**Background**
Factories that load machines, handle castings or tend large fixtures need a floor-mounted six-axis industrial robot arm with a long reach. We sell to their system builders from a catalogue, at 1,500 robots a year. Each robot comes with a flat, round trial tool and a see-through trial booth, so that the buyer can prove a path before the real cell exists.

**Goals**
- Carry 40 kg, with its centre up to 150 mm ahead of the tool face and 100 mm off its axis.
- Reach 2.55 m from the base axis to the wrist centre.
- Turn at 175°/s in the first three axes and at 360, 360 and 500°/s in the wrist.
- Turn ±160° at the base, swing over backwards, tilt the tool ±105° and roll it a full turn each way.
- Return to a taught point within 0.1 mm at the tool face.
- Run 20,000 hours before an overhaul.
- Let a fitter change the wrist without opening the elbow or touching the cables.
- Bring eight signals and air to the elbow.
- Trial tool at least 200 mm across; booth at least 0.9 × 0.5 × 0.7 m inside.

**Constraints**
- Robot mass below 600 kg; footprint within 800 × 600 mm.
- The plinth has six M16 threads: 250 mm ahead of the base axis at ±26 mm, 100 mm behind it at ±231 and 146 mm behind it at ±216. The last pair has Ø25 guide sleeves.
- Tools have six M10 screws on a 100 mm circle, a Ø63 spigot and an 8 mm dowel.
- Motors, gearing and electronics to IP67. Work at 5 to 45 °C, transport at −25 °C.
- ISO 10218-1: brakes close when power fails, each can be released by hand, and the first three axes have mechanical stops.
- Drives and controls stand in an existing cabinet.
- We have foundry, machining, sheet-metal, welding, moulding and electronics shops, and suppliers for forging, die casting, extrusion, heat treatment and catalogue machine parts.

The designer's answer:

**1. The stretched arm sets the sizes**

The shoulder stands 175 mm ahead of the base axis and 495 mm up. The lower arm is 1,095 mm long. The forearm is 1,270 mm long and lies 175 mm above the elbow axis. Reach is 175 + 1,095 + √(1,270² + 175²) = 2,552 mm.

The tool face is 135 mm from the wrist centre, so the load's centre can lie √(285² + 100²) = 302 mm from it. Stretched out level, the load alone puts 40 × 9.81 × 2.68 = 1,052 Nm on the shoulder. With the links I estimate 3,525 Nm there and 1,185 Nm at the elbow. At the shoulder's peak torque the load feels about 3.6 times its weight, also an estimate.

**2. Where the drives sit**

- *A linkage that drives the elbow from the shoulder* would take a 24 kg reducer and an 8 kg motor off the elbow: 32 × 9.81 × 1.095 = 344 Nm less on the shoulder. Its rods would block the swing over backwards, so the elbow has its own drive.
- *Wrist motors in the wrist* would move three motors of 4.5 kg out by 1.27 m: 13.5 × 9.81 × 1.27 = 168 Nm more. The shoulder has 25 Nm to spare. They sit above the elbow axis and drive through the forearm.

The lower arm stands to one side of the upper arm. Its inner face steps outward from shoulder to elbow, so the elbow can pass.

**3. Torque, axis by axis**

- Axis 1: 13 Nm × 151 × 0.8 gives 1,570 Nm; I rate the axis at 1,560, and 3,900 at peak. Gravity asks nothing here. With an estimated 770 kg m² stretched out, peak torque reaches full speed in 0.6 s.
- Axis 2: 26 × 171 × 0.8 gives about 3,550 Nm against 3,525.
- Axis 3: the reducer bears 1,270 Nm against 1,185.
- Axes 4 and 5: 145 Nm each. The load asks 40 × 9.81 × 0.302 = 119 Nm, and the wrist's own weight about 7.
- Axis 6: its teeth bear 77 Nm; the load asks 40 × 9.81 × 0.1 = 39.

The first three axes have bought cycloidal reducers, whose main bearings also carry the arm. Numbers 1 and 3 are hollow for the cables, so their motors stand beside the axis.

**4. Two shafts inside a turning tube**

Axis 4 turns the forearm tube through two spur stages, 42.7:1. Two 100 × 140 taper roller bearings carry its root. Inside runs a Ø32 drive tube for axis 5, and inside that a shaft for axis 6. Spur pairs pass both drives to offset bevel pinions, one in each fork cheek; the ratios are 44.6:1 and 58:1. With one axis at full speed at a time, the three wrist motors turn at about 2,560, 2,680 and 4,840 rpm, below their 5,000. But tilting also turns motor 6, by up to 1,740 rpm, and rolling the forearm turns motor 5 by up to 660 and motor 6 by up to 340 rpm.

The tube is ductile iron with a 7 mm wall. Where it is Ø106 outside and Ø92 inside, an estimated 2,500 Nm at peak gives 2,500,000 / 50,600 = 49 MPa. Ductile iron yields above 200 MPa; fatigue at the notch of the front bearing's shoulder is still to be worked out.

Lip seals at both ends keep the oil of elbow and wrist out of the tube. No cable crosses axis 4. So the wrist comes off with four M10 screws and leaves elbow and cables alone.

**5. Teeth that are not ground**

Gears are cut, case-hardened and tumbled; bores and seats are ground, the teeth are not. The meshes therefore need room for growth in the quench. Motors that shift 0.2 mm each way in their seats, and selected shims, take most of it back. I estimate that 4, 7 and 8 minutes of play remain in axes 4, 5 and 6. The check against the brief shows what that costs in repeatability.

**6. Stops that end in metal**

A pin under the frame blocks axis 1 against a lug of the base. It first swings 20° aside, which gives the axis its full ±180°. On axes 2 and 3 rubber dampers meet the lugs first, then cast metal lands 2.5° past the travel (3.5° at the rear end of axis 3).

**7. One harness through two hollow axes**

Motor power, brakes, resolvers, eight signals and an 8 mm air hose form one harness. It lies in a loose coil in the base, rises through axis 1, loops into the lower arm at the shoulder and enters the elbow through axis 3. Free lengths of 880 and 730 mm take the twist.

An acetal liner covers the whole bore of the base sleeve, and a short one the mouth of the elbow sleeve. From 20 to −25 °C the Ø72.6 base liner shrinks about 0.33 mm more than its sleeve and loses its press fit of 0.09 mm. A barb 0.4 mm high on each side still holds it, by 0.4 − 0.33 / 2 = 0.23 mm.

A potted gland seals the room of the boards. One board reads the resolvers; the other has six buttons, one for each brake.

**8. Tool and booth**

An aluminium block carries a Ø230 disc and a tab. The booth is 20 mm acrylic, 1,000 × 600 × 800 mm inside, open above a 450 mm sill toward the robot. Each leg screw clamps a steel plate onto a steel sleeve as long as the floor is thick, so the acrylic bears no preload.

**Making 1,500 a year**

- Base, frame, lower arm, forearm tube, tilt housing: ductile iron, sand-cast with cores, machined on the seats.
- Connector box, elbow castings, wrist adapter, fork: aluminium A356, sand-cast and used as cast. Main threads in it are at least 2 d long, and main screw heads bear on thick washers or a steel ring.
- Gears: 16MnCr5, turned; spur teeth hobbed, bevel teeth milled.
- Shafts, sleeves, flange: turned steel, with seats and seal lands ground.
- Flat covers, brackets, shims, booth panels: laser-cut, some folded.
- Dampers and plugs: pressed NBR.
- Bought: servo motors with brake and resolver, reducers, bearings, seals, connectors, screws.

**Assembly and service**

1. Screw reducer 1 into the frame, set both on the base and screw the carrier from below.
2. Fit the base sleeve, reducer 2, motors 1 and 2, then the lower arm.
3. Build the forearm tube into the elbow nose, with its inner shafts.
4. Put reducer 3 and the countershaft of axis 4 into the elbow housing and close it with the nose; fit motors 3 to 6 and set the play of the three wrist motors.
5. Screw the upper arm to the lower arm.
6. Build and shim the wrist on the bench, then push it on the forearm.
7. Thread the harness, close the connector box and covers, fill with oil, calibrate.

**Check against the brief**

- Load: to be tested. The holding torque isn't shown to suffice: the shoulder keeps only 25 Nm and the elbow 85, less than the estimated weights may be wrong by. The arm must be weighed; if it is too heavy, it must be lightened or the drive concerned must grow. Equipment mounted on the upper arm must come off the payload.
- Reach: met, 2,552 mm.
- Speeds: met for one axis at a time; motors 1 to 3 turn at 4,400, 4,990 and 4,960 rpm, below their 4,500, 5,000 and 5,000. When axis 4 or 5 turns along with axis 6, motor 6 could need 5,180 or 6,580 rpm, so the controller must then hold axis 6 to 480 or 335°/s, and to 300°/s when all three turn. That keeps motor 6 below 5,000 rpm.
- Travel: met; base ±180°, shoulder 90° over backwards, tilt −125 to +120°, roll ±400°. At the rear stop of axis 2 the arm clears the harness clips by an estimated 2.6 mm. Casting tolerances may use that up; they must be summed, and the clips moved if need be.
- Repeatability: missed when the load reverses. Seven minutes at 135 mm is 0.27 mm. Ground teeth would not cure it: one minute of play, usual in such reducers as axis 1 has, is 0.78 mm at the stretched tool face, 2,552 + 135 = 2,687 mm out. So the manual must have each taught point approached from the same side and with the same load, which is also how the trade measures repeatability. Approach from one side is to be tested. The buyer must be asked whether that rule will do; if not, the drives need less play.
- 20,000 hours: to be tested; the unground flanks are the doubt. The lives of teeth, bearings and harness must first be calculated for a set duty.
- Wrist change: met.
- Signals and air: met.
- Tool and booth: met.
- Mass: met by estimate, 507 kg against 600. But the budget is 435 kg, so the links must lose 72 kg or the budget be corrected.
- Footprint: met, about 675 × 515 mm.
- Plinth and tool face: met; six M16 holes at the given places, two with Ø25 seats, and six M10 on 100 mm with a Ø63 recess and an 8 mm dowel hole. Tools drilled for M8 need an adapter plate.
- IP67: to be tested; the cable ways themselves are open.
- Temperature: to be tested.
- ISO 10218-1: brakes, hand release and stops are there; conformity is to be tested. Stretched out at full speed, axis 1 brings its stop about 770 × 3.05² / 2 = 3,600 J; whether pin and lug bear that has yet to be calculated, as for the other stops.
- Existing cabinet: to be tested; drives and stop circuit stay in it, but must suit these motors. Its drives must first be checked for 10, 21.5, 8.3 and three times 3.3 A at 400 V.
- Volume: the processes suit 1,500 a year; not costed.

design.py (build123d, millimetres) builds the pieces and their assembly, and ends with product, the parts list, where each made piece names the folder of its shop programs. Its other words: bodies: what moves as one, the first standing still; joins: how the copies of a body hold; joints: a tree, each at 0 in the pose drawn; stops: copies that meet at the end of a range; loops: pins that close a linkage; couples: gears, screws, belts and cables; followers: pushed along until they touch; order: each copy with the way it comes from, and how far; show: about six seconds of the product at work; stands: false if it is held, hung or bolted down; mounted: what a wall, door or bench holds; pushed: stays until it is moved on; yearly: how many are made in a year; spec: the ratings, loads, sizes and flows of such a product; drives: what moves each axis; tools: tool points with their payload; harnesses: wires and cables with their ends, holds and runs, cut to length. Part 1 of 5:

FILE: design.py
"""Six-axis industrial robot, 40 kg at 2.55 m, with its disc tool and the booth that it works in."""
import math
from collections import namedtuple
from functools import cache

from build123d import *

# ---------------------------------------------------------------- axes and pose
SHOULDER_HEIGHT, SHOULDER_OFFSET = 495, 175
ARM_LENGTH, ELBOW_OFFSET, FOREARM_LENGTH, WRIST_LENGTH = 1095, 175, 1270, 135
STAND_HEIGHT = 212  # the base is bolted to the user's plinth of this height
ARM_LEAN, FOREARM_DIP = 14.75, 63.5
POSE = {1: 0, 2: ARM_LEAN, 3: FOREARM_DIP - ARM_LEAN, 4: 90, 5: 90, 6: -FOREARM_DIP}  # from the controller's zero
TRAVEL = {1: (-180, 180), 2: (-90, 150), 3: (-180, 75), 4: (-400, 400), 5: (-125, 120), 6: (-400, 400)}
HARD_STOP = 2.5  # degrees from the ends of axes 2 and 3 to where metal meets metal
ELBOW_REAR_STOP = 3.5  # but so many at the rear end of axis 3, whose damper is met later
SHOULDER = (-SHOULDER_OFFSET, SHOULDER_HEIGHT)
ELBOW = (0, ARM_LENGTH)  # in the lower arm
TUBE_AXIS = (0, ELBOW_OFFSET)  # across the upper arm
CENTRE = [(0, 0)]

# ---------------------------------------------------------------- fits and screws
STOCK = 3  # on cast faces that are machined
LEAD = 0.6  # lead-in chamfer
SLIP, TIGHT, SHRINK = 0.04, 0.03, 0.02  # off a shaft that slips in; on one that is pressed in; on one that slips in from liquid nitrogen
K5, N7, G7 = 0.012, 0.02, 0.01  # on a bearing's shaft; off its housing; on a housing in which it floats
SPIGOT_PLAY = 0.16  # off a large spigot in a milled seat
DRAW = 0.2  # stays open under a piece that clamps a bearing
WASHER = {4: (4.3, 12, 1), 6: (6.4, 12, 1.6), 10: (10.5, 25, 4)}  # ISO 7093, ISO 7089 and DIN 7349
CORD, CORD_GROOVE, CORD_DEPTH = 2, 3, 1.6  # face O-rings, squeezed by a fifth
PITCH = {3: 0.5, 4: 0.7, 5: 0.8, 6: 1, 8: 1.25, 10: 1.5, 12: 1.75, 16: 2, 20: 2.5, 24: 3}
CLEAR = {3: 3.4, 4: 4.5, 5: 5.5, 6: 6.6, 8: 9, 10: 11, 12: 13.5, 16: 18}
COARSE = {8: 10}  # ISO 273
HEAD = {3: (5.5, 2.5), 4: (7, 3), 5: (8.5, 4), 6: (10, 5), 8: (13, 6), 10: (16, 8), 12: (18, 10)}  # ISO 4762: head, key


def polar(radius, angle, at=(0, 0)):
    return at[0] + radius * math.cos(math.radians(angle)), at[1] + radius * math.sin(math.radians(angle))


def circle_of(count, d, at=(0, 0), first=0):
    return [polar(d / 2, first + 360 * k / count, at) for k in range(count)]


def grid_of(firsts, seconds):
    return [(a, b) for a in firsts for b in seconds]


def oblong(a0, a1, b0, b1, r=0):
    """Corners of a rectangle, each with its radius."""
    return [(a0, b0, r), (a1, b0, r), (a1, b1, r), (a0, b1, r)]


def centred(width, height, r=0):
    return oblong(-width / 2, width / 2, -height / 2, height / 2, r)


def turned(corners, angle):
    return [(*polar(math.hypot(a, b), math.degrees(math.atan2(b, a)) + angle), r) for a, b, r in corners]


def both_sides(corners):
    """An outline from its half below the first axis."""
    return corners + [(a, -b, r) for a, b, r in corners[::-1]]


def square(side, r, at=(0, 0), turn=0):
    return [(*p, r) for p in circle_of(4, side * math.sqrt(2), at, turn + 45)]


# ---------------------------------------------------------------- motors and reducers
Motor = namedtuple("Motor", "side length flange notch circle screw spigot shaft socket pin torque rpm amps kg")
MOTOR_1 = Motor(130, 237, 15, 25, 145, 8, 110, 32, 20, (6, 30), 13, 4500, 10, 14)
MOTOR_2 = Motor(180, 260, 18, 33, 200, 12, 114.3, 38, 22, (8, 35), 26, 5000, 21.5, 25)
MOTOR_3 = Motor(104, 178, 10, 20, 115, 8, 80, 26, 16, (5, 24), 9.5, 5000, 8.3, 8)
WRIST_MOTOR = Motor(84, 170, 9, 14, 100, 6, 70, 25, 16, (5, 24), 3.8, 5000, 3.3, 4.5)
# Each pinion is chilled, pushed to the floor of the shaft's socket and pinned; the shrink fit alone carries over twice the peak torque.
SPIGOT_HEIGHT, SHAFT_LENGTH, SOCKET_DEPTH, CROSS_PIN_AT = 3, 22, 32, 9
MOTOR_SHIFT = 0.2  # each way in its seat: a wrist motor is moved so to set the play of its pinion
# The case has a spigot (body, depth) and a flange; the carrier stands out of it and has tapped holes
Reducer = namedtuple("Reducer", "body depth flange thick circle count screw carrier out out_circle out_count out_screw hollow")
REDUCER_1 = Reducer(245, 86, 290, 25, 268, 18, 10, 226, 38, 190, 12, 12, 84)
REDUCER_2 = Reducer(284, 55, 325, 22, 304, 16, 12, 250, 45, 160, 24, 12, 0)
REDUCER_3 = Reducer(212, 44, 250, 18, 232, 18, 8, 192, 32, 130, 14, 10, 48)
CYCLOID_1, CYCLOID_3, RATIO_2 = 39, 34, 171
MOTOR_1_FACE = 336
MOTOR_2_FACE = -45
MOTOR_3_TURN, MOTOR_3_FACE = -17, 17
REDUCER_2_FLOOR, REDUCER_3_FLOOR = -22, 40  # the motor screws end blind in these walls

# ---------------------------------------------------------------- gears: module, pinion teeth, wheel teeth, shift from wheel to pinion
Pair = namedtuple("Pair", "module pinion wheel shift", defaults=[0])
INPUT_1, INPUT_3 = Pair(2, 31, 120), Pair(1.5, 18, 90)  # input gear and centre gear of the hollow reducers; the centre gear's tips pass the seat of the case
ROLL_FIRST, ROLL_SECOND = Pair(1, 15, 93, 0.3), Pair(1.5, 17, 117)
# The pairs of drives 5 and 6 are stepped, so that each gear slides past the other drive's teeth on its way in.
TILT_FIRST, TILT_SECOND = Pair(1, 15, 165, 0.3), Pair(1.5, 46, 40)
TURN_FIRST, TURN_SECOND = Pair(1, 27, 153), Pair(1.5, 41, 45)
CROWN_STAGE, SPINDLE_STAGE = Pair(2.5, 12, 56, 0.4), Pair(2.5, 16, 32, 0.3)
CROWN_FACE, SPINDLE_FACE = 18, 15
# Off each tooth, in modules. This leaves room for the quench: 0.1% of growth with 0.1 out of round. Motors and shims are then set
# to 0.03 of play at the tightest place of a turn, which leaves axes 4, 5 and 6 about 4, 7 and 8 minutes.
BACKLASH, BEVEL_BACKLASH = 0.05, 0.03
KEY_SECTIONS = {14: (5, 5, 3, 2.3), 15: (5, 5, 3, 2.3), 18: (6, 6, 3.5, 2.8), 30: (8, 5, 3.1, 2)}  # DIN 6885 A, low on the tube; by shaft: width, height, depth in shaft and hub

# ---------------------------------------------------------------- bearings: bore, outside, width
COUNTER_BEARING, ROLL_BEARING, TUBE_BEARING, SHAFT_BEARING = (17, 35, 10), (100, 140, 25), (30, 55, 13), (17, 26, 5)
PINION_BEARING, TILT_BEARING, SPINDLE_BEARING, STEADY_BEARING = (20, 42, 15), (70, 90, 10), (60, 90, 13), (60, 85, 13)
ROLLER_BEARING, ROLLER_RACE = (17, 40, 12), 22.1  # beside the countershaft's pinion; its plain inner ring slides in the rollers
# The seals that keep the oil out of the hollow forearm, and the hardened rings that two of them run on
FOREARM_SEAL, SEAL_RING, SHAFT_SEAL = (35, 47, 7), (30, 35, 17), (16.9, 26, 6)
AXIS_SEAL = (68, 85, 8)  # of axes 5 and 6; its land passes freely through the tilt bearing


def centres(pair):
    return pair.module * (pair.pinion + pair.wheel) / 2


def ratio(pair):
    return pair.wheel / pair.pinion


MOTOR_1_AT = (centres(INPUT_1), 0)
MOTOR_3_AT = polar(centres(INPUT_3), 5.6)
COUNTER_ANGLE, MOTOR_5_ANGLE, MOTOR_6_ANGLE = 233, 127, 53  # about the tube
COUNTER_AT = polar(centres(ROLL_SECOND), COUNTER_ANGLE, TUBE_AXIS)
WRIST_MOTORS_AT = [polar(centres(ROLL_FIRST), 90, COUNTER_AT), polar(centres(TILT_FIRST), MOTOR_5_ANGLE, TUBE_AXIS), polar(centres(TURN_FIRST), MOTOR_6_ANGLE, TUBE_AXIS)]
SHAFT_OFFSET = centres(TILT_SECOND)
OFFSET_SHAFTS = [(0, SHAFT_OFFSET), (0, -SHAFT_OFFSET)]
# Two screws with wide washers keep each outer ring of the countershaft in its seat, on the floor of a recess
REAR_KEEPERS, FRONT_KEEPERS = (circle_of(2, size[1] + 9, COUNTER_AT, 150) for size in (COUNTER_BEARING, ROLLER_BEARING))
KEEPER_ROOM, REAR_RECESS, FRONT_RECESS = 24, -108, -211

# ---------------------------------------------------------------- base and connector box
BASE_PARTING, BASE_TOP, DECK_UNDER, BASE_BACK, FOOT_TOP = 25, 140, 110, 282, 37
BASE_SKIRT = [(0, 8), (222, 8), (223, BASE_PARTING), (220, 98), (203, 125), (0, 127)]
BASE_HOLLOW = [(0, -20), (179, -20), (180, 24), (210, 32), (208, 88), (196, 105), (112, 93), (108, DECK_UNDER - STOCK), (0, DECK_UNDER - STOCK)]  # the deck thickens toward reducer 1
DECK_RECESS = 212  # for the heads of the carrier's screws
FRONT_FOOT = [(-274, -70, 10), (-204, -85, 6), (-204, 85, 6), (-274, 70, 10)]
REAR_FOOT = [(55, 200, 6), (170, 120, 6), (170, 240, 10), (97, 258, 10)]
FLOOR_HOLES = [(x, s * y) for s in (1, -1) for x, y in ((-250, 26), (100, 231), (146, 216))]
GUIDE_HOLES, GUIDE_D, GUIDE_DEPTH = FLOOR_HOLES[2::3], 25, 12  # H7 seats for the two guide sleeves of the plinth
BOTTOM_D, BOTTOM_SEAT, BOTTOM_THICK = 400, 11, 2
BOTTOM_SCREWS = circle_of(8, 382, first=22.5)
DRAINS, DRAIN_D = [polar(165, a) for a in range(-135, 46, 60)] + CENTRE, 10  # let out what runs down the cable way, clear of the harness coil
STOP_HOLES = [polar(184, a) for a in range(60, 301, 20)]  # for added stops
BASE_PIN_AT, BASE_PIN_SEAT = (227, -75), 190
BRACKET_SPAN, BRACKET_THICK = 70, 3
STOP_LUG, STOP_LUG_TOP = oblong(176, 232, -8, 8, 3), 170
BULKHEAD_FRONT, BULKHEAD_BACK, BULKHEAD_HOLE = 181, 196, (0, 70)  # the wall that shuts off the room of the boards
FEED_D, FEED_BORE, FEED_LENGTH, FEED_THICK = 54, 24, 30, 5  # of the harness gland
FEED_FLANGE, FEED_SCREWS = (92, 70), grid_of((-37, 37), (-22, 22))
POTTING_D, POTTING_DEPTH = 42, 26  # the cup in which the wires are spread and cast in resin
BOX_FRONT, BOX_BACK, BOX_HALF, BOX_LOW, BOX_TOP, BOX_WALL = BASE_BACK, 366, 153, 22, 176, 12
BOX_SCREWS, BOX_SCREW_SEAT = grid_of((-165, 165), (35, 98, 161)), 290
BOX_SEAL = oblong(-153, 153, 22, 174, 27)
BOX_FLANGE = oblong(-174, 174, 10, 184, 8)
BOX_MOUTH = oblong(-146, 146, 29, 167, 20)
GUARD_THICK, GUARD_END = 4, 400
GUARD_SCREWS = grid_of((300, 350), (-144, 144))
POWER_AT, POWER_SIZE, POWER_CUTOUT = (-55, 75), (140, 43, 27), (112, 35)  # bulkhead housing of size 24 B, with holes 130 x 32
POWER_SCREWS = grid_of((POWER_AT[0] - 65, POWER_AT[0] + 65), (POWER_AT[1] - 16, POWER_AT[1] + 16))
LINK_AT, USER_AT, AIR_AT = (45, 48), (82, 48), (119, 48)
STANDOFF, BOARD_THICK = 10, 1.6
SMB_AT, SMB_SIZE, SMB_HOLES = (66, 130), (130, 56), grid_of((-60, 60), (-23, 23))
BRAKE_AT, BRAKE_SIZE, BRAKE_HOLES = (-72, 138), (50, 120), grid_of((-20, 20), (-55, 55))
BUTTONS, BUTTON_D, BUTTON_HEIGHT = [(0, 17 * k - 42.5) for k in range(6)], 12, 13
SMB_PITCH, LINK_NETS, BRAKE_SUPPLY = 18, ["+24V", "GND", "TX+", "TX-", "RX+", "RX-"], ["SERVICE", "RELEASE", "GND"]
BATTERY_AT, BATTERY_LUGS, BOX_EARTH = (82, 81), 76, (-8, 38)
EARTH_LUG = 1  # thickness of a ring terminal

# ---------------------------------------------------------------- frame
FRAME_FOOT = BASE_TOP + REDUCER_1.out
DRUM = [(0, FRAME_FOOT - STOCK), (160, FRAME_FOOT - STOCK), (166, 192), (161, 235), (148, 285), (130, 309), (0, 312)]
DRUM_HOLLOW = [(0, 140), (119.5, 140), (119.5, 210), (143, 220), (133, 280), (125, 290), (0, 290)]
RING_FACE = 35  # reducer 2 bears on it
SHOULDER_RING = [(0, MOTOR_2_FACE - STOCK), (137, MOTOR_2_FACE - STOCK), (141, -60), (157, -60), (177, -40), (180, 0), (178, RING_FACE + STOCK), (0, RING_FACE + STOCK)]
FRAME_WEB = [(-354, 470, 20), (-334, 405, 120), (-258, 262, 90), (-150, 228, 20), (-60, 280, 20), (66, 280, 20), (56, 483, 40), (-48, 620, 20), (-175, 560, 20)]
LIFTING_EAR = [(-135, 669, 4), (-135, 560, 4), (20, 520, 4), (11, 657, 35)]
LIFTING_EYE = [(-43, 642, 12), (-43, 620, 8), (-4, 566, 3), (-4, 642, 14)]
CABLE_PLATE = [(-70, 324, 10), (58, 324, 8), (56, 468, 8), (-38, 468, 8), (-40, 402, 20), (-78, 366, 12)]
CABLE_PLATE_Y, CABLE_PLATE_THICK = -108, 3
CABLE_PLATE_SCREWS = [(-28, 457), (46, 458), (47, 337), (-62, 333)]
BIG_CAP_AT, GLAND_AT = (12, 421), (-31, 360)
GLAND_HOLE, GLAND_BORE = 32, 10.5  # the hole passes the plugs of motor 2, and the slit grommet grips their wires
CABLE_CHAMBER = [(-52, 340, 12), (36, 346, 10), (44, 400, 30), (38, 448, 12), (-14, 448, 12), (-24, 396, 30), (-53, 372, 10)]
FRAME_BRACKET_Y, FRAME_BRACKET_Z = 104, 314
CONDUIT_D, CLIP_HEIGHT, CLIP_ARM, CLIP_TAB, CLIPS = 31, 18.5, 27, 2, (36, 122)  # the conduit's clips along the outrigger
HUB_AT, HUB_LEAN, HUB_HEIGHT, HUB_ARM = (6, 322), 25, 15, 22  # the clip that holds the whole harness above the base sleeve
STOP_PIN_X, STOP_PIN_SEAT, STOP_PIN_D, STOP_PIN_END = -201, 232, 38, 152
# The stop pin swings aside on its pivot before it blocks, which leaves axis 1 its full turn
PIVOT_Z, PIVOT_D, PIVOT_LENGTH, STOP_SWING = 262, 12, 70, 20
LUG_ROOT, LUG_REACH, LUG_GUSSET = 14, 4, 24  # of the stops of axis 2, which reach so far past the dampers' seats
STOP_GUARD_SCREWS = [(-17, -39), (-17, 39)]  # from the pin
FRAME_PIN_AT, FRAME_PIN_SEAT = (248, 0), 245
FRAME_TAIL = [(205, 272, 3), (220, 266, 3), (234, FRAME_PIN_SEAT - STOCK, 3), (265, FRAME_PIN_SEAT - STOCK, 3), (265, 278, 5), (205, 332, 3)]
FRAME_BOSSES = [(-50, 603), (24, 493)]
SHOULDER_PLUGS, SHOULDER_PLUG_Y = [polar(118, a, SHOULDER) for a in (90, 270)], MOTOR_2_FACE + 1.5
LEVEL_PLUG_AT, DRUM_PLUG_AT, FILL_PLUG_AT = polar(124, 0, SHOULDER), (8, 257), (158, 313)
DRUM_PLUG_Y, FILL_PLUG_Y = -161, -69

# ---------------------------------------------------------------- lower arm: height, half width, inner face, outer face, corner
ARM_ROWS = [(0, 138, 86, 244, 50), (250, 130, 86, 244, 48), (900, 108, 151, 272, 38), (ARM_LENGTH, 104, 151, 272, 36)]
ARM_WALL, ARM_PARTING = 9, 194
ARM_FOOT_FACE, ARM_FOOT_SEAT, ARM_FOOT_BACK = RING_FACE + REDUCER_2.out, 102, 246
ELBOW_FLANGE = 100  # reducer 3 bears on it
ARM_HEAD_FACE, ARM_HEAD_SEAT, ARM_HEAD_BACK = ELBOW_FLANGE + REDUCER_3.out, 156, 274
FOOT_COVER_D, HEAD_COVER_D, ARM_COVER_THICK = 250, 196, 4
FOOT_COVER_CIRCLE, HEAD_COVER_CIRCLE, CABLE_MOUTH = 232, 178, 70
OVALS, OVAL_SIZE = (468, 712), (68, 90)
ARM_SLOPE = (ARM_ROWS[2][2] - ARM_ROWS[1][2]) / (ARM_ROWS[2][0] - ARM_ROWS[1][0])
TIE_BARS, TIE_BAR_D = ((156, 430, 485), (196, 750, 695)), 18  # y, z, and z of the finger's end
DAMPER = [(-18, -24, 4), (12, -26, 4), (26, 0, 4), (12, 26, 4), (-18, 24, 4)]
DAMPER_THICK, DAMPER_SEAT, DAMPER_PAD = 16, 10, 21
ARM_EARTH = polar(52, 270, ELBOW)
FOOT_DAMPERS, FOOT_DAMPER_Y = [(62, 208), (-62, 208)], 80
HEAD_DAMPERS, HEAD_DAMPER_Y = [(60, 938), (-60, 938)], 147
LEDGE_ABOVE = 28  # from their screws up to the ledge that is the hard stop of axis 3

# ---------------------------------------------------------------- upper arm: x backward from axis 3, z toward axis 4
COVER_SEAM, MOTOR_WALL, NOSE_SEAM, NOSE_END = -90, -112, -175, -367
NEAR_SIDE, FAR_SIDE, EDGE = -174, 112, 21  # EDGE: width of the bevel round both sides
RIDGE = (NEAR_SIDE + FAR_SIDE) / 2
GEARBOX = [(NEAR_SIDE, 138, 65), (-88, 27, 55), (45, 39, 50), (FAR_SIDE, 105, 50), (FAR_SIDE, 284, 3), (FAR_SIDE - EDGE, 311, 3), (RIDGE, 326, 300), (NEAR_SIDE + EDGE, 311, 3), (NEAR_SIDE, 284, 3)]
GEARBOX_TAPER = (2, 3, 2, 2, 5, 6, 6, 5, 2)  # of each side, from the cover to the nose
GEARBOX_SEAL = [(-116, 5, 55), (101, 114, 100), (101, 232, 30), (72, 283, 30), (-72, 283, 30), (-101, 232, 30), (-101, 160, 30), (-116, 118, 40)]
COUNTER_ROOM = 99  # bored, which leaves the seal's groove its inner wall
NOSE_SCREWS, NOSE_SCREW_SEAT = [(-156, 266), (95, 266), (-156, 153), (-126, 105), (83, 96), (14, 52)], -193
NOSE_NOTCHES = [oblong(-200, -142, 252, 340, 13), oblong(81, 140, 252, 340, 13), oblong(-200, -142, 139, 167, 13)]
NOSE_CONE = [(0, -230), (103, -230), (102.5, -246), (100.5, -248), (100, -258), (98, -260), (86, -329), (83, -331), (80.5, -356), (78, -358), (74.5, NOSE_END - STOCK), (0, NOSE_END - STOCK)]
KEEL = [(-102, 131, 4), (-100, 90, 30), (-35, 68, 30), (40, 68, 20), (86, 140, 6), (-80, 164, 4)]
NOSE_DOWELS = [(-70, 300), (50, 72)]  # the second lies in a slot of the nose that points at the first
DECK_SIDE = -182
DECK = [(DECK_SIDE, -112, 32), (ELBOW_FLANGE - 2, -112, 12), (ELBOW_FLANGE - 2, 166, 12), (-160, 166, 3), (DECK_SIDE, 136, 3)]
DECK_RIM, DECK_FRONT, DECK_LEAN = -110, -128, 5.5  # at axis 3; the deck thins downward
# Outlines of the cover's upper lobe: of its flat sides, at the edge of their bevels, and at the ridge
COVER_SIDE = [(-150, 62, 0), (148, 62, 0), (155, 70, 0), (155, 168, 0), (153, 187, 0), (111, 283, 45), (-20, 288, 600), (-150, 281, 0)]
COVER_EDGE = [(-150, 61, 0), (155, 61, 0), (180, 89, 0), (180, 177, 0), (178, 196, 0), (126, 314, 45), (-20, 315, 600), (-150, 308, 0)]
COVER_RIDGE = [(-150, 58, 0), (156, 58, 0), (183, 88, 0), (183, 178, 0), (181, 197, 0), (123, 329, 45), (-20, 329, 600), (-150, 320, 0)]
# The lobe over motor 3, from its face inward: y, z of the belly, lower corner, the two corners of the upper facet, and z of the top edge at the front
BULGE_ROWS = [(-205, -63, (117, -32), (134, 22), (119, 61), 143), (-197, -86, (113, -58), (141, 36), (122, 67), 148), (-183, -104, (111, -79), (153, 58), (126, 79), 157),
              (-168, -114, (112, -91), (158, 63), (130, 85), 163), (-145, -121, (110, -100), (159, 64), (131, 86), 164), (RIDGE, -125, (112, -104), (162, 65), (133, 89), 167),
              (52, -123, (110, -102), (160, 64), (132, 87), 165)]
BULGE_RAMP = [(-160, -150, 0), (-29, -210, 0), (200, -210, 0), (200, 150, 0), (-160, 150, 0)]  # seen from above
COVER_RECESS, COVER_RECESS_FLOORS = [(-78, 316, 3), (42, 312, 40), (76, 293, 30), (106, 291, 14), (109, 345, 3), (-78, 345, 3)], (-132, 88)
COVER_NOTCH, COVER_NOTCH_FLOOR = oblong(168, 210, 148, 174, 6), 54
COVER_WALL = 5.5
# The four near screws lie sunk in their scallops and take an angle head; the two far ones stand on ears.
COVER_SCREWS = [*((NEAR_SIDE + 7, z) for z in (270, 160)), *((DECK_SIDE + 7, z) for z in (66, -77)), (118, 270), (118, 170)]
SCALLOP_ENDS = [-38, -51, -3, 5, -52, -52]
EAR_D, EAR_THICK = 20, 6
EQUIPMENT_BOSSES = [(-111, 267), (-111, 187)]
ELBOW_LUG = [(36, -105, 4), (48, -146, 8), (80, -142, 12), (86, -70, 4)]
ELBOW_BRACKET_AT, REDUCER_3_PLUGS = (-55, 35), circle_of(2, 152, first=90)
ROLL_PLUG_AT, ROLL_PLUG_Y = (-152, 79), -139
ELBOW_STOP_FACE = 144
REAR_LUG_AT, FRONT_LUG_AT, FRONT_LUG_DRAFT = (COVER_SEAM - 1, 102), (-124, 38), 8  # the stops of axis 3, by their corners nearest to it
OUTLET_FACE, SIGNAL_OUTLET, OUTLET_PAD, AIR_FACE, AIR_OUTLET = -143, (-105, -27), 70, -134, (-12, 2)
OUTLET_FLANGE, OUTLET_HOLES, OUTLET_SHELL, OUTLET_BACK = 57, grid_of((-22.25, 22.25), (-22.25, 22.25)), 44, 23  # square flange of shell size 32, MIL-DTL-5015
TOOL_BRACKET_Z, TOOL_BRACKET_SCREWS = 66, [(-250, -18), (-250, 18)]
TUBE_ROOT, TUBE_WALL, COLLAR_D, TUBE_LAND = -212, 7, 142, 115
TUBE_SMALL, TUBE_LARGE, TUBE_FLARE = 92, 106, -420  # diameters of the taper, and where it flares to the collar
REAR_TAPER, FRONT_TAPER = -238, -327  # shoulders of the outer rings
TUBE_SCREWS = circle_of(10, 88)
WHEEL_4_BACK, WHEEL_5_BACK, WHEEL_6_BACK, COUNTER_BACK = -185, -144, -129, -114
MARK_D = 3  # drilled zero marks of axes 4 and 6

# ---------------------------------------------------------------- wrist: x backward from the wrist centre, z along axis 5
WRIST_SEAM, ADAPTER_BACK, ADAPTER_END, NECK_END, FORK_FLANGE = 192, 226, 254, 278, 171
ADAPTER_TOP_D, GUSSET_D, GUSSET_END, GUSSET_THICK = 134, 128, 287, 9
ADAPTER_FLOOR, TUBE_SOCKET, TUBE_SPIGOT, WRIST_SCREW_SEAT = 231, 249, 100, 180
ADAPTER_DOWEL, *ADAPTER_SCREWS = circle_of(16, 88)
WRIST_FLANGE = [(85, -68, 25), (85, 68, 25), (42, 107, 20), (-42, 107, 20), (-85, 68, 25), (-85, -68, 25), (-42, -107, 20), (42, -107, 20)]
WRIST_SEAL = [(48, -80, 20), (60, 0, 60), (48, 80, 20), (24, 103.5, 20), (-24, 103.5, 20), (-48, 80, 20), (-60, 0, 60), (-48, -80, 20), (-24, -103.5, 20), (24, -103.5, 20)]
WRIST_SCREWS, WRIST_DOWELS = grid_of((-68, 68), (-36, 36)), [(70, 0), (-70, 0)]  # the driver passes between the cheeks
CHEEK_RADIUS, FORK_GAP, CHEEK_FACE, WRIST_COVER_TOP = 86, 50, 98, 115
BALL_RADIUS, THROAT_RADIUS = 60, 63.5  # the tilt housing's ball fills the fork's throat
WRIST_PLUG_AT, WRIST_PLUG_Y, FORK_ROOM_END = (92, 0), -25, 108
WRIST_COVER_SCREWS = circle_of(6, 160, first=30)
TILT_HALF, TRUNNION_SPIGOT, TRUNNION_BEARING, CROWN_SEAT = 48, 48, 62, 15
TRUNNION_CIRCLE = 57
TRUNNION_HOLES = circle_of(10, TRUNNION_CIRCLE, first=90)
TRUNNION_SCREWS, TRUNNION_DOWELS = TRUNNION_HOLES[1:5] + TRUNNION_HOLES[6:], TRUNNION_HOLES[::5]
SHIM = 1  # as drawn; each is picked at assembly to set a preload or a mesh
PINION_CUPS, CROSS_CUPS = (95, 170), (58, 65)  # shoulders of the outer rings, which stand back to back
CARTRIDGE_D, CARTRIDGE_FLANGE, CARTRIDGE_FRONT, CARTRIDGE_SEAT, CARTRIDGE_BACK = 50, 68, 82, 180, 186
CARTRIDGE_NOSE, CARTRIDGE_LAND = 48, 15  # it sits lightly on two short lands of different size, and two jacking screws lift it off them
CARTRIDGE_HOLES = circle_of(12, 60)
CARTRIDGE_SCREWS, CARTRIDGE_JACKS = CARTRIDGE_HOLES[::2], CARTRIDGE_HOLES[1::6]
STEADY_SEAT, FLANGE_BEARING, SPINDLE_END, TILT_FACE, CAP_FACE, CAP_D = 30, 98, 106, 113, 122, 114
CAP_SCREWS, CAP_SCREW_SEAT = circle_of(8, 101, first=22.5), 117.5
SPINDLE_SCREWS, SPINDLE_DOWEL = circle_of(6, 42, first=30), (21, 0)
FLANGE_D, FLANGE_RECESS, FLANGE_SCREWS, FLANGE_DOWEL = 125, 63, circle_of(6, 100), polar(50, 90)

# ---------------------------------------------------------------- tool and booth
DISC_D, DISC_OFFSET, TAB_WIDTH, TAB_END, DISC_THICK, BLOCK_THICK = 230, -69, 100, 160, 20, 20
DISC_SCREWS, TAB_SCREWS = (grid_of((s * 142, s * 110), (-16, 16)) for s in (-1, 1))
BOOTH_X, BOOTH_LENGTH, BOOTH_DEPTH, BOOTH_HEIGHT, PANEL = -1210, 1000, 600, 800, 20  # inside sizes
BOOTH_ROOF, BOOTH_SILL = 500, 450
SLOT_AT, SLOT_SIZE = (-82, 268), (500, 100)
LEG_D, LEG_WALL, LEG_LENGTH, LEG_CAP, POST, POST_LENGTH = 76, 3, 400, 5, 50, 100
LEGS, POST_SCREW_OFFSET = grid_of((-493, 493), (-295, 295)), 8
# Each leg's screw clamps a steel plate on a sleeve as long as the floor is thick, so the acrylic bears no preload; the walls are notched over the plate
POST_SLEEVE, POST_PLATE, POST_SCREW_AT = 20, 8, [(-POST_SCREW_OFFSET, -POST_SCREW_OFFSET)]


# ================================================================ modelling helpers
def spot(axis, point, height):
    """A point of a sketch that lies across the axis, at that height along it."""
    a, b = point[:2]
    return Vector({"X": (height, a, b), "Y": (a, height, b), "Z": (a, b, height)}[axis[-1]])


def way(side):
    return spot(side, (0, 0), -1 if side[0] == "-" else 1)


def on(side, point, height):
    """The place on a face that looks toward that side."""
    return Plane(spot(side, point, height), (0, 1, 0) if side[-1] == "X" else (1, 0, 0), way(side)).location


def outline(axis, corners, height, inset=0):
    """A closed line through corners (a, b, radius) that run anticlockwise; inset moves all sides in, or each by its own amount."""
    n = len(corners)
    insets = inset if isinstance(inset, (list, tuple)) else [inset] * n
    sides = [(Vector(*corners[(k + 1) % n][:2]) - Vector(*corners[k][:2])).normalized() for k in range(n)]
    bends = []
    for k, (a, b, r) in enumerate(corners):
        u, v = sides[k - 1], sides[k]
        turn = math.atan2(u.cross(v).Z, u.dot(v))
        tip = Vector(a, b) + (v * insets[k - 1] - u * insets[k]) / math.sin(turn)
        r = r and max(r - math.copysign(1, turn) * min(insets[k - 1], insets[k]), min(r, 3))
        leg = r * math.tan(abs(turn) / 2)
        points = [tip - u * leg, tip + (v - u).normalized() * (math.hypot(r, leg) - r), tip + v * leg] if r else [tip]
        bends.append([spot(axis, (p.X, p.Y), height) for p in points])
    edges = []
    for k, bend in enumerate(bends):
        if len(bend) > 1:
            edges.append(Edge.make_three_point_arc(*bend))
        edges.append(Edge.make_line(bend[-1], bends[(k + 1) % n][0]))
    return Wire(edges)


def slab(axis, corners, start, end, inset=0):
    return Solid.extrude(Face(outline(axis, corners, start, inset)), spot(axis, (0, 0), end - start))


def drafted(axis, corners, *levels):
    """A loft of one outline through levels (height, inset): draft and chamfers."""
    return Solid.make_loft([outline(axis, corners, *level) for level in levels], ruled=True)


def lofted(axis, *levels):
    """A loft through levels (outline, height, inset)."""
    return Solid.make_loft([outline(axis, *level) for level in levels], ruled=True)


def spun(axis, profile, at=(0, 0)):
    """A profile of (radius, height), revolved."""
    section = Face(Wire.make_polygon([spot(axis, polar(r, 37, at), h) for r, h in profile]))
    return Solid.revolve(section, 360, Axis(spot(axis, at, 0), way(axis[-1])))


def rod(axis, at, d, start, end):
    return spun(axis, [(0, start), (d / 2, start), (d / 2, end), (0, end)], at)


def boss(axis, at, d, root, top):
    """A cast boss, d across at its top."""
    return spun(axis, [(0, root), (d / 2 + 0.04 * abs(top - root), root), (d / 2, top), (0, top)], at)


def pad(axis, corners, root, top):
    """A cast pad or rib, with that outline at its top."""
    return drafted(axis, corners, (root, -0.03 * abs(top - root)), (top, 0))


# A machined feature: its kind, the side that the tool comes from, its places and size, and where it starts and ends.
Cut = namedtuple("Cut", "kind side points size top bottom pitch spare", defaults=[0, 0])


def faced(side, area, level, stock=STOCK + 1):
    return Cut("face", side, [], area, level + stock * (-1 if side[0] == "-" else 1), level)


def bored(side, points, d, top, bottom):
    return Cut("bore", side, points, d, top, bottom)


def seat(side, points, d, top, bottom):
    """An H7 bore with a lead-in."""
    return Cut("seat", side, points, d, top, bottom)


def drilled(side, points, d, top, bottom):
    return Cut("drill", side, points, d, top, bottom)


def reamed(side, points, d, top, bottom, spare=1):
    """spare: how much deeper the drill goes."""
    return Cut("ream", side, points, d, top, bottom, spare=spare)


def tapped(side, points, d, top, bottom, pitch=0):
    return Cut("tap", side, points, d, top, bottom, pitch or PITCH[d])


def pocket(side, corners, top, bottom):
    return Cut("pocket", side, corners, 0, top, bottom)


def groove(side, corners, width, top, bottom):
    return Cut("groove", side, corners, width, top, bottom)


def swarf(cut):
    """The solids that a machined feature takes away."""
    side, top, bottom, up = cut.side, cut.top, cut.bottom, -1 if cut.side[0] == "-" else 1
    if cut.kind == "face":
        return [slab(side, oblong(*cut.size), bottom, top)]
    if cut.kind == "pocket":
        return [slab(side, cut.points, bottom, top)]
    r = cut.size / 2
    if cut.kind == "groove":
        return [Solid.extrude(Face(outline(side, cut.points, bottom, -r), [outline(side, cut.points, bottom, r)]), way(side) * abs(top - bottom))]
    wall = [(r, top), (r, bottom)]
    if cut.kind == "seat":
        wall = [(r + LEAD, top), (r, top - up * LEAD), (r, bottom)]
    if cut.kind == "tap":
        wall += [(r - cut.pitch / 2, bottom), (r - cut.pitch / 2, bottom - up * 2 * cut.pitch)]
    if cut.spare:
        wall += [(r - 0.1, bottom), (r - 0.1, bottom - up * cut.spare)]
    return [spun(side, [(0, top), *wall, (0, wall[-1][1])], p) for p in cut.points]


def machine(cuts):
    for cut in cuts:
        add(swarf(cut), mode=Mode.SUBTRACT, clean=False)


def cast_and_machined(skin, rooms, cuts):
    with BuildPart() as piece:
        add(skin, clean=False)
        for room in rooms:
            add(room, mode=Mode.SUBTRACT, clean=False)
        machine(cuts)
    return piece.part


def motor_holes(motor, at=(0, 0), turn=0):
    return circle_of(4, motor.circle, at, 45 + turn)


def case_holes(reducer, at=(0, 0)):
    return circle_of(reducer.count, reducer.circle, at, 180 / reducer.count)


def carrier_holes(reducer, at=(0, 0)):
    return circle_of(reducer.out_count, reducer.out_circle, at)


def sleeve_holes(reducer, at=(0, 0)):
    return circle_of(4, reducer.hollow + 18, at, 45)


def bracket_holes(at, across):
    return circle_of(2, BRACKET_SPAN, at, across)


def shifted(points, by):
    return [(a + by[0], b + by[1], *r) for a, b, *r in points]


# ================================================================ base
@cache
def base_skin():
    with BuildPart() as base:
        add(spun("Z", BASE_SKIRT))
        add(boss("Z", (0, 0), 232, 120, BASE_TOP + STOCK))
        with BuildPart():  # rear box, set back for the stop pin
            add(drafted("Z", oblong(100, BASE_BACK + STOCK + 3, -178, 178, 10), (5, 0.5), (BASE_PARTING, 0), (101, 1.5)))
            add(drafted("Z", oblong(176, BASE_BACK + STOCK + 3, -178, 178, 10), (101, 1.5), (178, (3, 3, 3, 24)), (188, (12, 3.2, 12, 28))))
            add(spun("Z", [(0, 128), (224, 128), (228, 195), (0, 195)]), mode=Mode.SUBTRACT)
        add([pad("Z", oblong(152, 178, -16, 16, 4), 120, 162), pad("Z", STOP_LUG, 120, STOP_LUG_TOP)])
        add(boss("Z", BASE_PIN_AT, 24, 120, BASE_PIN_SEAT + STOCK))
        add(pad("Z", oblong(240, 272, -22, 22, 5), 180, 197))  # zero mark
        add(pad("Z", oblong(2, 38, -213, -192, 5), 104, 127))
        for foot in (FRONT_FOOT, REAR_FOOT, [(x, -y, r) for x, y, r in REAR_FOOT[::-1]]):
            add(drafted("Z", foot, (-STOCK, 0.8), (BASE_PARTING, 0), (FOOT_TOP, 0.4)))
        for s in (1, -1):  # gussets on the feet
            add(drafted("Z", oblong(-256, -190, s * 56 - 7, s * 56 + 7, 3), (30, 0), (112, (2, 2, 2, 54))))
            for x, y0, y1, lean in ((76, 175, 226, 34), (123, 150, 240, 66), (164, 120, 200, 52)):
                rib = oblong(x - 5.5, x + 5.5, *sorted((s * y0, s * y1)), 3)
                add(drafted("Z", rib, (30, 0), (124, (2, 1.7, lean, 1.7) if s > 0 else (lean, 1.7, 2, 1.7))))
        for x, y in STOP_HOLES:  # deck ribs, each ending in a pad
            rib = [(110, -5, 3), (168, -5, 3), (168, -19, 3), (199, -19, 4), (199, 19, 4), (168, 19, 3), (168, 5, 3), (110, 5, 3)]
            add(pad("Z", rib, 120, BASE_TOP - 1).rotate(Axis.Z, math.degrees(math.atan2(y, x))), clean=False)
    return base.part


@cache
def base_rooms():
    with BuildPart() as hollow:
        add(spun("Z", BASE_HOLLOW))
        split(bisect_by=Plane.YZ.offset(BULKHEAD_FRONT), keep=Keep.BOTTOM)
    wall = BULKHEAD_BACK + STOCK
    with BuildPart() as board_room:
        add(slab("X", oblong(-145, 145, 29, 113, 6), wall, 250))
        add(slab("X", BOX_MOUTH, 240, BASE_BACK + 40))
        add(slab("Y", [(wall, 18, 8), (262, 18, 8), (262, 174, 8), (240, 174, 8), (238, 112, 8), (wall, 92, 8)], -165, 165))
    return [hollow.part, board_room.part]


BASE_CUTS = [
    faced("-Z", (-290, 200, -270, 270), 0),
    bored("-Z", CENTRE, BOTTOM_D + 2, 0, BOTTOM_SEAT),
    bored("-Z", CENTRE, DECK_RECESS, DECK_UNDER - STOCK - 1, DECK_UNDER),
    seat("-Z", CENTRE, REDUCER_1.hollow + 1, DECK_UNDER, BASE_TOP + STOCK + 1),
    seat("-Z", GUIDE_HOLES, GUIDE_D, 0, GUIDE_DEPTH),
    tapped("-Z", BOTTOM_SCREWS, 6, BOTTOM_SEAT, 32),
    tapped("-Z", sleeve_holes(REDUCER_1), 6, DECK_UNDER, DECK_UNDER + 14),
    faced("+Z", (-120, 120, -120, 120), BASE_TOP),
    faced("+Z", (BASE_PIN_AT[0] - 15, BASE_PIN_AT[0] + 15, BASE_PIN_AT[1] - 15, BASE_PIN_AT[1] + 15), BASE_PIN_SEAT),
    seat("+Z", CENTRE, REDUCER_1.out_circle - 50, BASE_TOP, BASE_TOP - 5),
    bored("+Z", FLOOR_HOLES, 32, FOOT_TOP + 0.5, FOOT_TOP - 2),
    drilled("+Z", carrier_holes(REDUCER_1), CLEAR[12], BASE_TOP, DECK_UNDER - 1),
    drilled("-Z", FLOOR_HOLES, CLEAR[16], 0, FOOT_TOP + 1),
    tapped("+Z", STOP_HOLES, 10, BASE_TOP, 124),
    tapped("+Z", [BASE_PIN_AT], 8, BASE_PIN_SEAT, BASE_PIN_SEAT - 14),
    faced("+X", (-185, 185, 0, 195), BASE_BACK, 7),
    pocket("+X", shifted(centred(FEED_FLANGE[0] + 4, FEED_FLANGE[1] + 4, 11), BULKHEAD_HOLE), BULKHEAD_BACK + STOCK + 1, BULKHEAD_BACK),
    bored("+X", [BULKHEAD_HOLE], FEED_D + 1, BULKHEAD_BACK, BULKHEAD_FRONT - 1),
    tapped("+X", shifted(FEED_SCREWS, BULKHEAD_HOLE), 5, BULKHEAD_BACK, BULKHEAD_BACK - 9),
    tapped("+X", BOX_SCREWS, 6, BASE_BACK, BASE_BACK - 14),
]


def make_base():
    return cast_and_machined(base_skin(), base_rooms(), BASE_CUTS)


@cache
def connector_box_skin():
    with BuildPart() as box:
        add(drafted("X", BOX_FLANGE, (BOX_FRONT - STOCK, 0), (BOX_SCREW_SEAT + 2, 0.4)))
        add(drafted("X", oblong(-BOX_HALF, BOX_HALF, BOX_LOW - 1, BOX_TOP + 4, 10), (BOX_FRONT, 0), (BOX_BACK + 2, 1.6)))
        ledge = [(BOX_HALF - 1, 148, 3), (BOX_HALF + 3.5, 162, 3), (BOX_HALF + 3.5, BOX_TOP + STOCK, 3)]
        add(drafted("X", ledge + [(-y, z, r) for y, z, r in ledge[::-1]], (BOX_FRONT, 0), (BOX_BACK + 2, 1.6)))
        add([drafted("X", oblong(y - 6, y + 6, 11, 27, 2), (BOX_FRONT, 0), (BOX_FRONT + 19, (11, 0.5, 0.5, 0.5))) for y in (-130, 130)])  # gussets
    return box.part


@cache
def connector_box_rooms():
    with BuildPart() as room:
        add(drafted("X", BOX_MOUTH, (BOX_FRONT - 30, 2), (BOX_FRONT - STOCK, 1), (BOX_BACK - BOX_WALL - 2, 2.5)))
        add(pad("X", shifted(centred(POWER_CUTOUT[0] - 2 * STOCK, POWER_CUTOUT[1] - 2 * STOCK, 6), POWER_AT), BOX_BACK - BOX_WALL - 8, BOX_BACK + 20))
    return [room.part]


BOX_INSIDE, BOX_CEILING = BOX_BACK - BOX_WALL, 168
BRAKE_POSTS, BUTTON_HOLES = (shifted([(-y, x) for x, y in points], BRAKE_AT) for points in (BRAKE_HOLES, BUTTONS))
BOARD_POSTS = shifted(SMB_HOLES, SMB_AT) + BRAKE_POSTS
BATTERY_SCREWS = circle_of(2, BATTERY_LUGS, BATTERY_AT)
CONNECTOR_BOX_CUTS = [
    faced("-X", (-180, 180, 0, 190), BOX_FRONT),
    drilled("-X", BOX_SCREWS, CLEAR[6], BOX_FRONT, BOX_SCREW_SEAT + 3),
    groove("-X", BOX_SEAL, CORD_GROOVE, BOX_FRONT, BOX_FRONT + CORD_DEPTH),
    pocket("-X", oblong(-147, 147, 28, BOX_CEILING, 21), BOX_FRONT, BOX_INSIDE),
    faced("+X", (-160, 160, 15, 185), BOX_BACK),
    pocket("+X", shifted(centred(*POWER_CUTOUT, 4.5), POWER_AT), BOX_BACK, BOX_INSIDE - 1),
    tapped("+X", [LINK_AT, USER_AT], 20, BOX_BACK, BOX_INSIDE - 4, 1.5),
    tapped("+X", [AIR_AT], 16, BOX_BACK, BOX_INSIDE - 4, 1.5),
    tapped("+X", POWER_SCREWS, 4, BOX_BACK, BOX_BACK - 7.5),
    drilled("+X", BUTTON_HOLES, BUTTON_D, BOX_BACK, BOX_INSIDE - 1),
    bored("+X", BOX_SCREWS, 14, BOX_SCREW_SEAT + 3, BOX_SCREW_SEAT),
    faced("+Z", (BOX_SCREW_SEAT + 3, BOX_BACK + 5, -160, 160), BOX_TOP, 5),
    tapped("+Z", GUARD_SCREWS, 5, BOX_TOP, BOX_TOP - 7.5),
]
BOX_INSIDE_CUTS = [tapped("-X", BOARD_POSTS, 3, BOX_INSIDE, BOX_INSIDE + 7.5), tapped("-X", [*BATTERY_SCREWS, BOX_EARTH], 4, BOX_INSIDE, BOX_INSIDE + 7.5)]


def make_connector_box():
    return cast_and_machined(connector_box_skin(), connector_box_rooms(), CONNECTOR_BOX_CUTS + BOX_INSIDE_CUTS)


# ================================================================ frame
FRAME_BRACKET_HOLES = bracket_holes((0, FRAME_BRACKET_Y), 0)
STOP_SLOT = STOP_PIN_D / math.cos(math.radians(STOP_SWING)) + 2 * (PIVOT_Z - STOP_PIN_SEAT) * math.tan(math.radians(STOP_SWING))


def shoulder_stop(end, gusset=0):
    """The lug that a damper of the lower arm meets past this end of its travel. The damper's seat then lands on it, short of the harness, motor 1 and the base"""
    s, (x, z) = -math.copysign(1, end), FOOT_DAMPERS[0]
    face = x + DAMPER_PAD
    return shifted(turned(oblong(*sorted((s * (face - gusset), s * (face + 27))), z - 22, z + 22, 4), end - s * HARD_STOP), SHOULDER)

@cache
def frame_skin():
    x1 = MOTOR_1_AT[0]
    with BuildPart() as frame:
        add(spun("Z", DRUM))
        add(drafted("Y", FRAME_WEB, (-44, 18), (-26, 1), (0, 0), (22, 1), (30, 9)))
        add(spun("Y", SHOULDER_RING, SHOULDER))
        pedestal = [(x1 - 68, 250, 4), (x1 + 68, 264, 20), (x1 + 68, MOTOR_1_FACE + STOCK + 1, 3), (x1 - 68, MOTOR_1_FACE + STOCK + 1, 3)]
        add(drafted("Y", pedestal, (-66, (16, 8, 1.3, 8)), (-56, 1.1), (0, 0), (56, 1.1), (66, (16, 8, 1.3, 8))))
        add(drafted("Y", FRAME_TAIL, (-15, 5), (-10, 0.3), (0, 0), (10, 0.3), (15, 5)))
        with BuildPart():
            add(drafted("Y", LIFTING_EAR, (-13, 3), (-10, 0.3), (0, 0), (10, 0.3), (13, 3)))
            add(drafted("Y", LIFTING_EYE, (-14, -1), (0, 0), (14, -1)), mode=Mode.SUBTRACT)
        add(drafted("Y", [(-190, 645, 3), (-122, 645, 3), (-148, 688, 4), (-190, 688, 4)], (-52, (1, 2, 26, 1)), (-30, 0.6), (0, 0), (26, 0.6)))  # calibration lug
        add(pad("Y", oblong(-219, -191, 636, 666, 3), -20, -63))  # zero mark
        add(pad("Y", oblong(-350, -320, 448, 478, 3), 0, -63))
        add(drafted("Y", [(-266, 297, 4), (-243, 275, 4), (-196, 330, 4), (-232, 345, 4)], (-10, 0), (-44, 1), (-52, 7)))  # rib from the ring to the web's knee
        add(drafted("Y", [(-70, 296, 10), (58, 296, 8), *CABLE_PLATE[2:]], (0, -2.4), (CABLE_PLATE_Y - STOCK, 0)))
        add([boss("Y", p, 25, -20, -62) for p in FRAME_BOSSES])
        add(boss("Y", DRUM_PLUG_AT, 33, -140, DRUM_PLUG_Y - 2))
        add(boss("Y", FILL_PLUG_AT, 38, -50, FILL_PLUG_Y - 2))
        add(pad("Y", oblong(-16, 33, 212, 237, 7), -150, -168))
        add(pad("Y", [(-106, 211, 3), (-92, 196, 3), (-30, 196, 3), (-18, 211, 3), (-30, 228, 3), (-92, 228, 3)], -110, -170) & spun("Z", [(0, 190), (168.5, 190), (163.5, 235), (0, 235)]))
        add(pad("Y", oblong(105, 140, 258, 267, 3), -50, -116))
        add(drafted("Y", oblong(STOP_PIN_X - 26, STOP_PIN_X + 34, STOP_PIN_SEAT - STOCK - 1, 292, 5), (-45, 5), (-40, 1), (0, 0), (40, 1), (45, 5)))
        for end in TRAVEL[2]:
            add(lofted("Y", (shoulder_stop(end, LUG_GUSSET), LUG_ROOT, -2), (shoulder_stop(end), FOOT_DAMPER_Y - DAMPER_THICK - LUG_REACH, -0.7), (shoulder_stop(end), FOOT_DAMPER_Y + LUG_REACH, 0)))
        add([pad("Y", oblong(x - 9, x + 9, 298, FRAME_BRACKET_Z + 2, 3), 10, y + 9) for x, y in FRAME_BRACKET_HOLES])
    return frame.part


@cache
def frame_rooms():
    with BuildPart() as gear_room:
        add(spun("Z", DRUM_HOLLOW))
        add(spun("Z", [(0, 268), (34, 268), (36, 270), (36, 290), (48, 300), (48, 370), (0, 370)], MOTOR_1_AT))
    shoulder_room = spun("Y", [(0, REDUCER_2_FLOOR + 2), (143, REDUCER_2_FLOOR + 2), (146, -36), (156, -36), (160, -32), (160, -9), (138, 2), (138, RING_FACE + STOCK), (137, RING_FACE + 30), (0, RING_FACE + 30)], SHOULDER)
    with BuildPart() as cable_room:
        add(slab("Y", CABLE_CHAMBER, CABLE_PLATE_Y - 30, 6))
        add(slab("Z", oblong(-38, 38, -50, 60, 30), 304, 372))
    return [gear_room.part, shoulder_room, cable_room.part]


SLEEVE_SEAL_Z = 291
FRAME_CUTS = [
    faced("-Z", (-170, 170, -170, 170), FRAME_FOOT),
    seat("-Z", CENTRE, REDUCER_1.body, FRAME_FOOT, 214),
    seat("-Z", CENTRE, 100, 290, SLEEVE_SEAL_Z + 10),
    bored("-Z", CENTRE, 82, SLEEVE_SEAL_Z + 10, 305),
    pocket("-Z", oblong(STOP_PIN_X - 40, STOP_PIN_X + 24, -50, 50, 11), STOP_PIN_SEAT - STOCK - 2, STOP_PIN_SEAT),
    pocket("-Z", shifted(centred(STOP_PIN_D + 1, STOP_SLOT, STOP_PIN_D / 2 - 1), (STOP_PIN_X, 0)), STOP_PIN_SEAT, PIVOT_Z + 21),
    faced("-Z", (228, 270, -20, 20), FRAME_PIN_SEAT),
    tapped("-Z", case_holes(REDUCER_1), 10, FRAME_FOOT, FRAME_FOOT + 23),
    reamed("-X", [(0, PIVOT_Z)], PIVOT_D - 2 * N7, STOP_PIN_X - 56, STOP_PIN_X + PIVOT_LENGTH / 2 + 1, 0),
    tapped("-Z", [FRAME_PIN_AT], 8, FRAME_PIN_SEAT, FRAME_PIN_SEAT + 14),
    tapped("-Z", shifted(STOP_GUARD_SCREWS, (STOP_PIN_X, 0)), 5, STOP_PIN_SEAT, STOP_PIN_SEAT + 10),
    bored("+Y", [SHOULDER], 360, RING_FACE + STOCK + 1, RING_FACE),
    seat("+Y", [SHOULDER], REDUCER_2.body, RING_FACE, REDUCER_2_FLOOR),
    tapped("+Y", case_holes(REDUCER_2, SHOULDER), 12, RING_FACE, RING_FACE - 27),
    bored("-Y", [SHOULDER], 274, MOTOR_2_FACE - STOCK - 1, MOTOR_2_FACE),
    faced("-Y", (-90, 70, 316, 480), CABLE_PLATE_Y),
    seat("-Y", [SHOULDER], MOTOR_2.spigot, MOTOR_2_FACE, MOTOR_2_FACE + 5),
    bored("-Y", [SHOULDER], 60, MOTOR_2_FACE + 5, REDUCER_2_FLOOR + 3),
    bored("-Y", [DRUM_PLUG_AT], 36, DRUM_PLUG_Y - 3, DRUM_PLUG_Y),
    bored("-Y", [FILL_PLUG_AT], 41, FILL_PLUG_Y - 3, FILL_PLUG_Y),
    bored("-Y", SHOULDER_PLUGS, 36, MOTOR_2_FACE, SHOULDER_PLUG_Y),
    *(pocket("-Y", shifted(centred(20, 28, 5), polar(97, a, SHOULDER)), MOTOR_2_FACE, SHOULDER_PLUG_Y - 0.5) for a in (90, 270)),
    tapped("-Y", motor_holes(MOTOR_2, SHOULDER), 12, MOTOR_2_FACE, MOTOR_2_FACE + 15),
    tapped("-Y", SHOULDER_PLUGS, 20, SHOULDER_PLUG_Y, REDUCER_2_FLOOR + 6, 1.5),
    tapped("-Y", [LEVEL_PLUG_AT], 16, MOTOR_2_FACE, REDUCER_2_FLOOR + 6, 1.5),
    tapped("-Y", [DRUM_PLUG_AT], 16, DRUM_PLUG_Y, -130, 1.5),
    tapped("-Y", [FILL_PLUG_AT], 20, FILL_PLUG_Y, -40, 1.5),
    tapped("-Y", FRAME_BOSSES, 8, -62, -46),
    tapped("-Y", CABLE_PLATE_SCREWS, 6, CABLE_PLATE_Y, CABLE_PLATE_Y + 12),
    faced("+Z", (78, 225, -70, 70), MOTOR_1_FACE, 5),
    faced("+Z", (-48, 48, FRAME_BRACKET_Y - 12, FRAME_BRACKET_Y + 12), FRAME_BRACKET_Z),
    seat("+Z", [MOTOR_1_AT], MOTOR_1.spigot, MOTOR_1_FACE, MOTOR_1_FACE - 5),
    tapped("+Z", motor_holes(MOTOR_1, MOTOR_1_AT), 8, MOTOR_1_FACE, MOTOR_1_FACE - 18),
    tapped("+Z", FRAME_BRACKET_HOLES, 6, FRAME_BRACKET_Z, FRAME_BRACKET_Z - 12),
]


def make_frame():
    return cast_and_machined(frame_skin(), frame_rooms(), FRAME_CUTS)


# ================================================================ lower arm
def arm_beam(wall):
    sections = []
    for z, half, inner, outer, r in ARM_ROWS:
        side = [(half - 0.025 * (ARM_PARTING - inner), inner, r), (half, ARM_PARTING, 0), (half - 0.025 * (outer - ARM_PARTING), outer, 36)]
        sections.append(outline("Z", side + [(-x, y, r) for x, y, r in side[::-1]], z, wall))
    return Solid.make_loft(sections, ruled=True)


def oval(inset=0):
    w, h = OVAL_SIZE[0] / 2 - inset, OVAL_SIZE[1] / 2 - inset
    return oblong(-w, w, -h, h, 27 - inset)


OVAL_PLACES = [on("-Y", (0, z), ARM_ROWS[1][2] + ARM_SLOPE * (z - ARM_ROWS[1][0])) * Rot(-math.degrees(math.atan(ARM_SLOPE)), 0, 0) for z in OVALS]


def head_ledge():
    """The elbow's lugs land on the two ends of this ledge when they have pressed the dampers"""
    (rear, front), (x0, z0), (x1, z1) = TRAVEL[3], REAR_LUG_AT, FRONT_LUG_AT
    slope = FRONT_LUG_DRAFT / (NOSE_SEAM - STOCK - x1)
    front_end = turned([(x1 + d, z1 + slope * d, 3) for d in (40, -20)], front + HARD_STOP)
    rear_end = turned([(x0, z0 + d, 3) for d in (25, -80)], rear - ELBOW_REAR_STOP)
    return shifted(front_end + rear_end, ELBOW)


@cache
def lower_arm_skin():
    foot, head = ARM_FOOT_FACE - STOCK, ARM_HEAD_FACE - STOCK
    with BuildPart() as arm:
        add(arm_beam(0))
        add(spun("Y", [(0, foot), (128, foot), (139, 92), (142, ARM_PARTING), (141, 234), (127, ARM_FOOT_BACK + STOCK), (0, ARM_FOOT_BACK + STOCK)]))
        add(spun("Y", [(0, head), (98, head), (107, 142), (109, ARM_PARTING), (107, 266), (99, ARM_HEAD_BACK + STOCK), (0, ARM_HEAD_BACK + STOCK)], ELBOW))
        for places, y, above in ((FOOT_DAMPERS, FOOT_DAMPER_Y, 30), (HEAD_DAMPERS, HEAD_DAMPER_Y, LEDGE_ABOVE - 1)):
            for x, z in places:  # each damper's seat, and the lug that backs it
                s = math.copysign(1, x)
                add(pad("Y", oblong(x - DAMPER_PAD, x + DAMPER_PAD, z - 27, z + above, 6), y + 14, y - 2))
                add(drafted("Y", oblong(*sorted((x - s * 36, x - s * 20)), z - 24, z + 32, 4), (y + 12, 0), (y - 14, 3)))
        add(spun("Y", [(0, 90), (20, 90), (10, 72), (0, 72)], (0, 208)))  # calibration boss
        add(pad("Y", oblong(-70, 70, 234, 248, 5), 92, 82))  # ledge across the two seats
        add(pad("Y", head_ledge(), HEAD_DAMPER_Y + 14, head))
        add(pad("Y", [(-41, 281, 3), (-24, 266, 3), (24, 266, 3), (41, 281, 3), (24, 296, 3), (-24, 296, 3)], 94, 86))  # plaque
        add(drafted("Y", [(-122, 940, 4), (-84, 914, 4), (-70, 958, 4), (-112, 984, 4)], (HEAD_DAMPER_Y + 2, 1.5), (ARM_PARTING, 0), (ARM_PARTING + 12, 1)))  # seat for an added stop
        add(pad("X", oblong(ARM_PARTING - 30, ARM_PARTING + 10, 290, 356, 6), -120, -133))  # equipment pad
    return arm.part


@cache
def lower_arm_rooms():
    foot, head = ARM_FOOT_SEAT + STOCK, ARM_HEAD_SEAT + STOCK
    with BuildPart() as room:
        add(arm_beam(ARM_WALL))
        add(spun("Y", [(0, 80), (134, 80), (122, foot), (0, foot)]), mode=Mode.SUBTRACT)
        add(rod("Y", (0, 0), 260, 226, 260), mode=Mode.SUBTRACT)
        add(rod("Y", ELBOW, 204, 254, 290), mode=Mode.SUBTRACT)
        add(spun("Y", [(0, foot - 1), (118, foot - 1), (131, 116), (132, 214), (108, 228), (108, 250), (107, 285), (0, 285)]))
        add(spun("Y", [(0, head - 1), (88, head - 1), (98, 168), (98, 246), (78, 256), (78, 278), (77, 312), (0, 312)], ELBOW))
        add([place * slab("Z", oval(5), -16, 30) for place in OVAL_PLACES])
        for y, z, tip in TIE_BARS:  # the harness is tied to a finger behind each oval plug
            add([rod("X", (y, z), TIE_BAR_D, -140, 140), rod("Z", (0, y), 12, z, tip)], mode=Mode.SUBTRACT)
    return [room.part]


def damper_seat(x, z, above=44):
    return oblong(*sorted((x - math.copysign(18.5, x), x + math.copysign(36, x))), z - 40, z + above, 9)
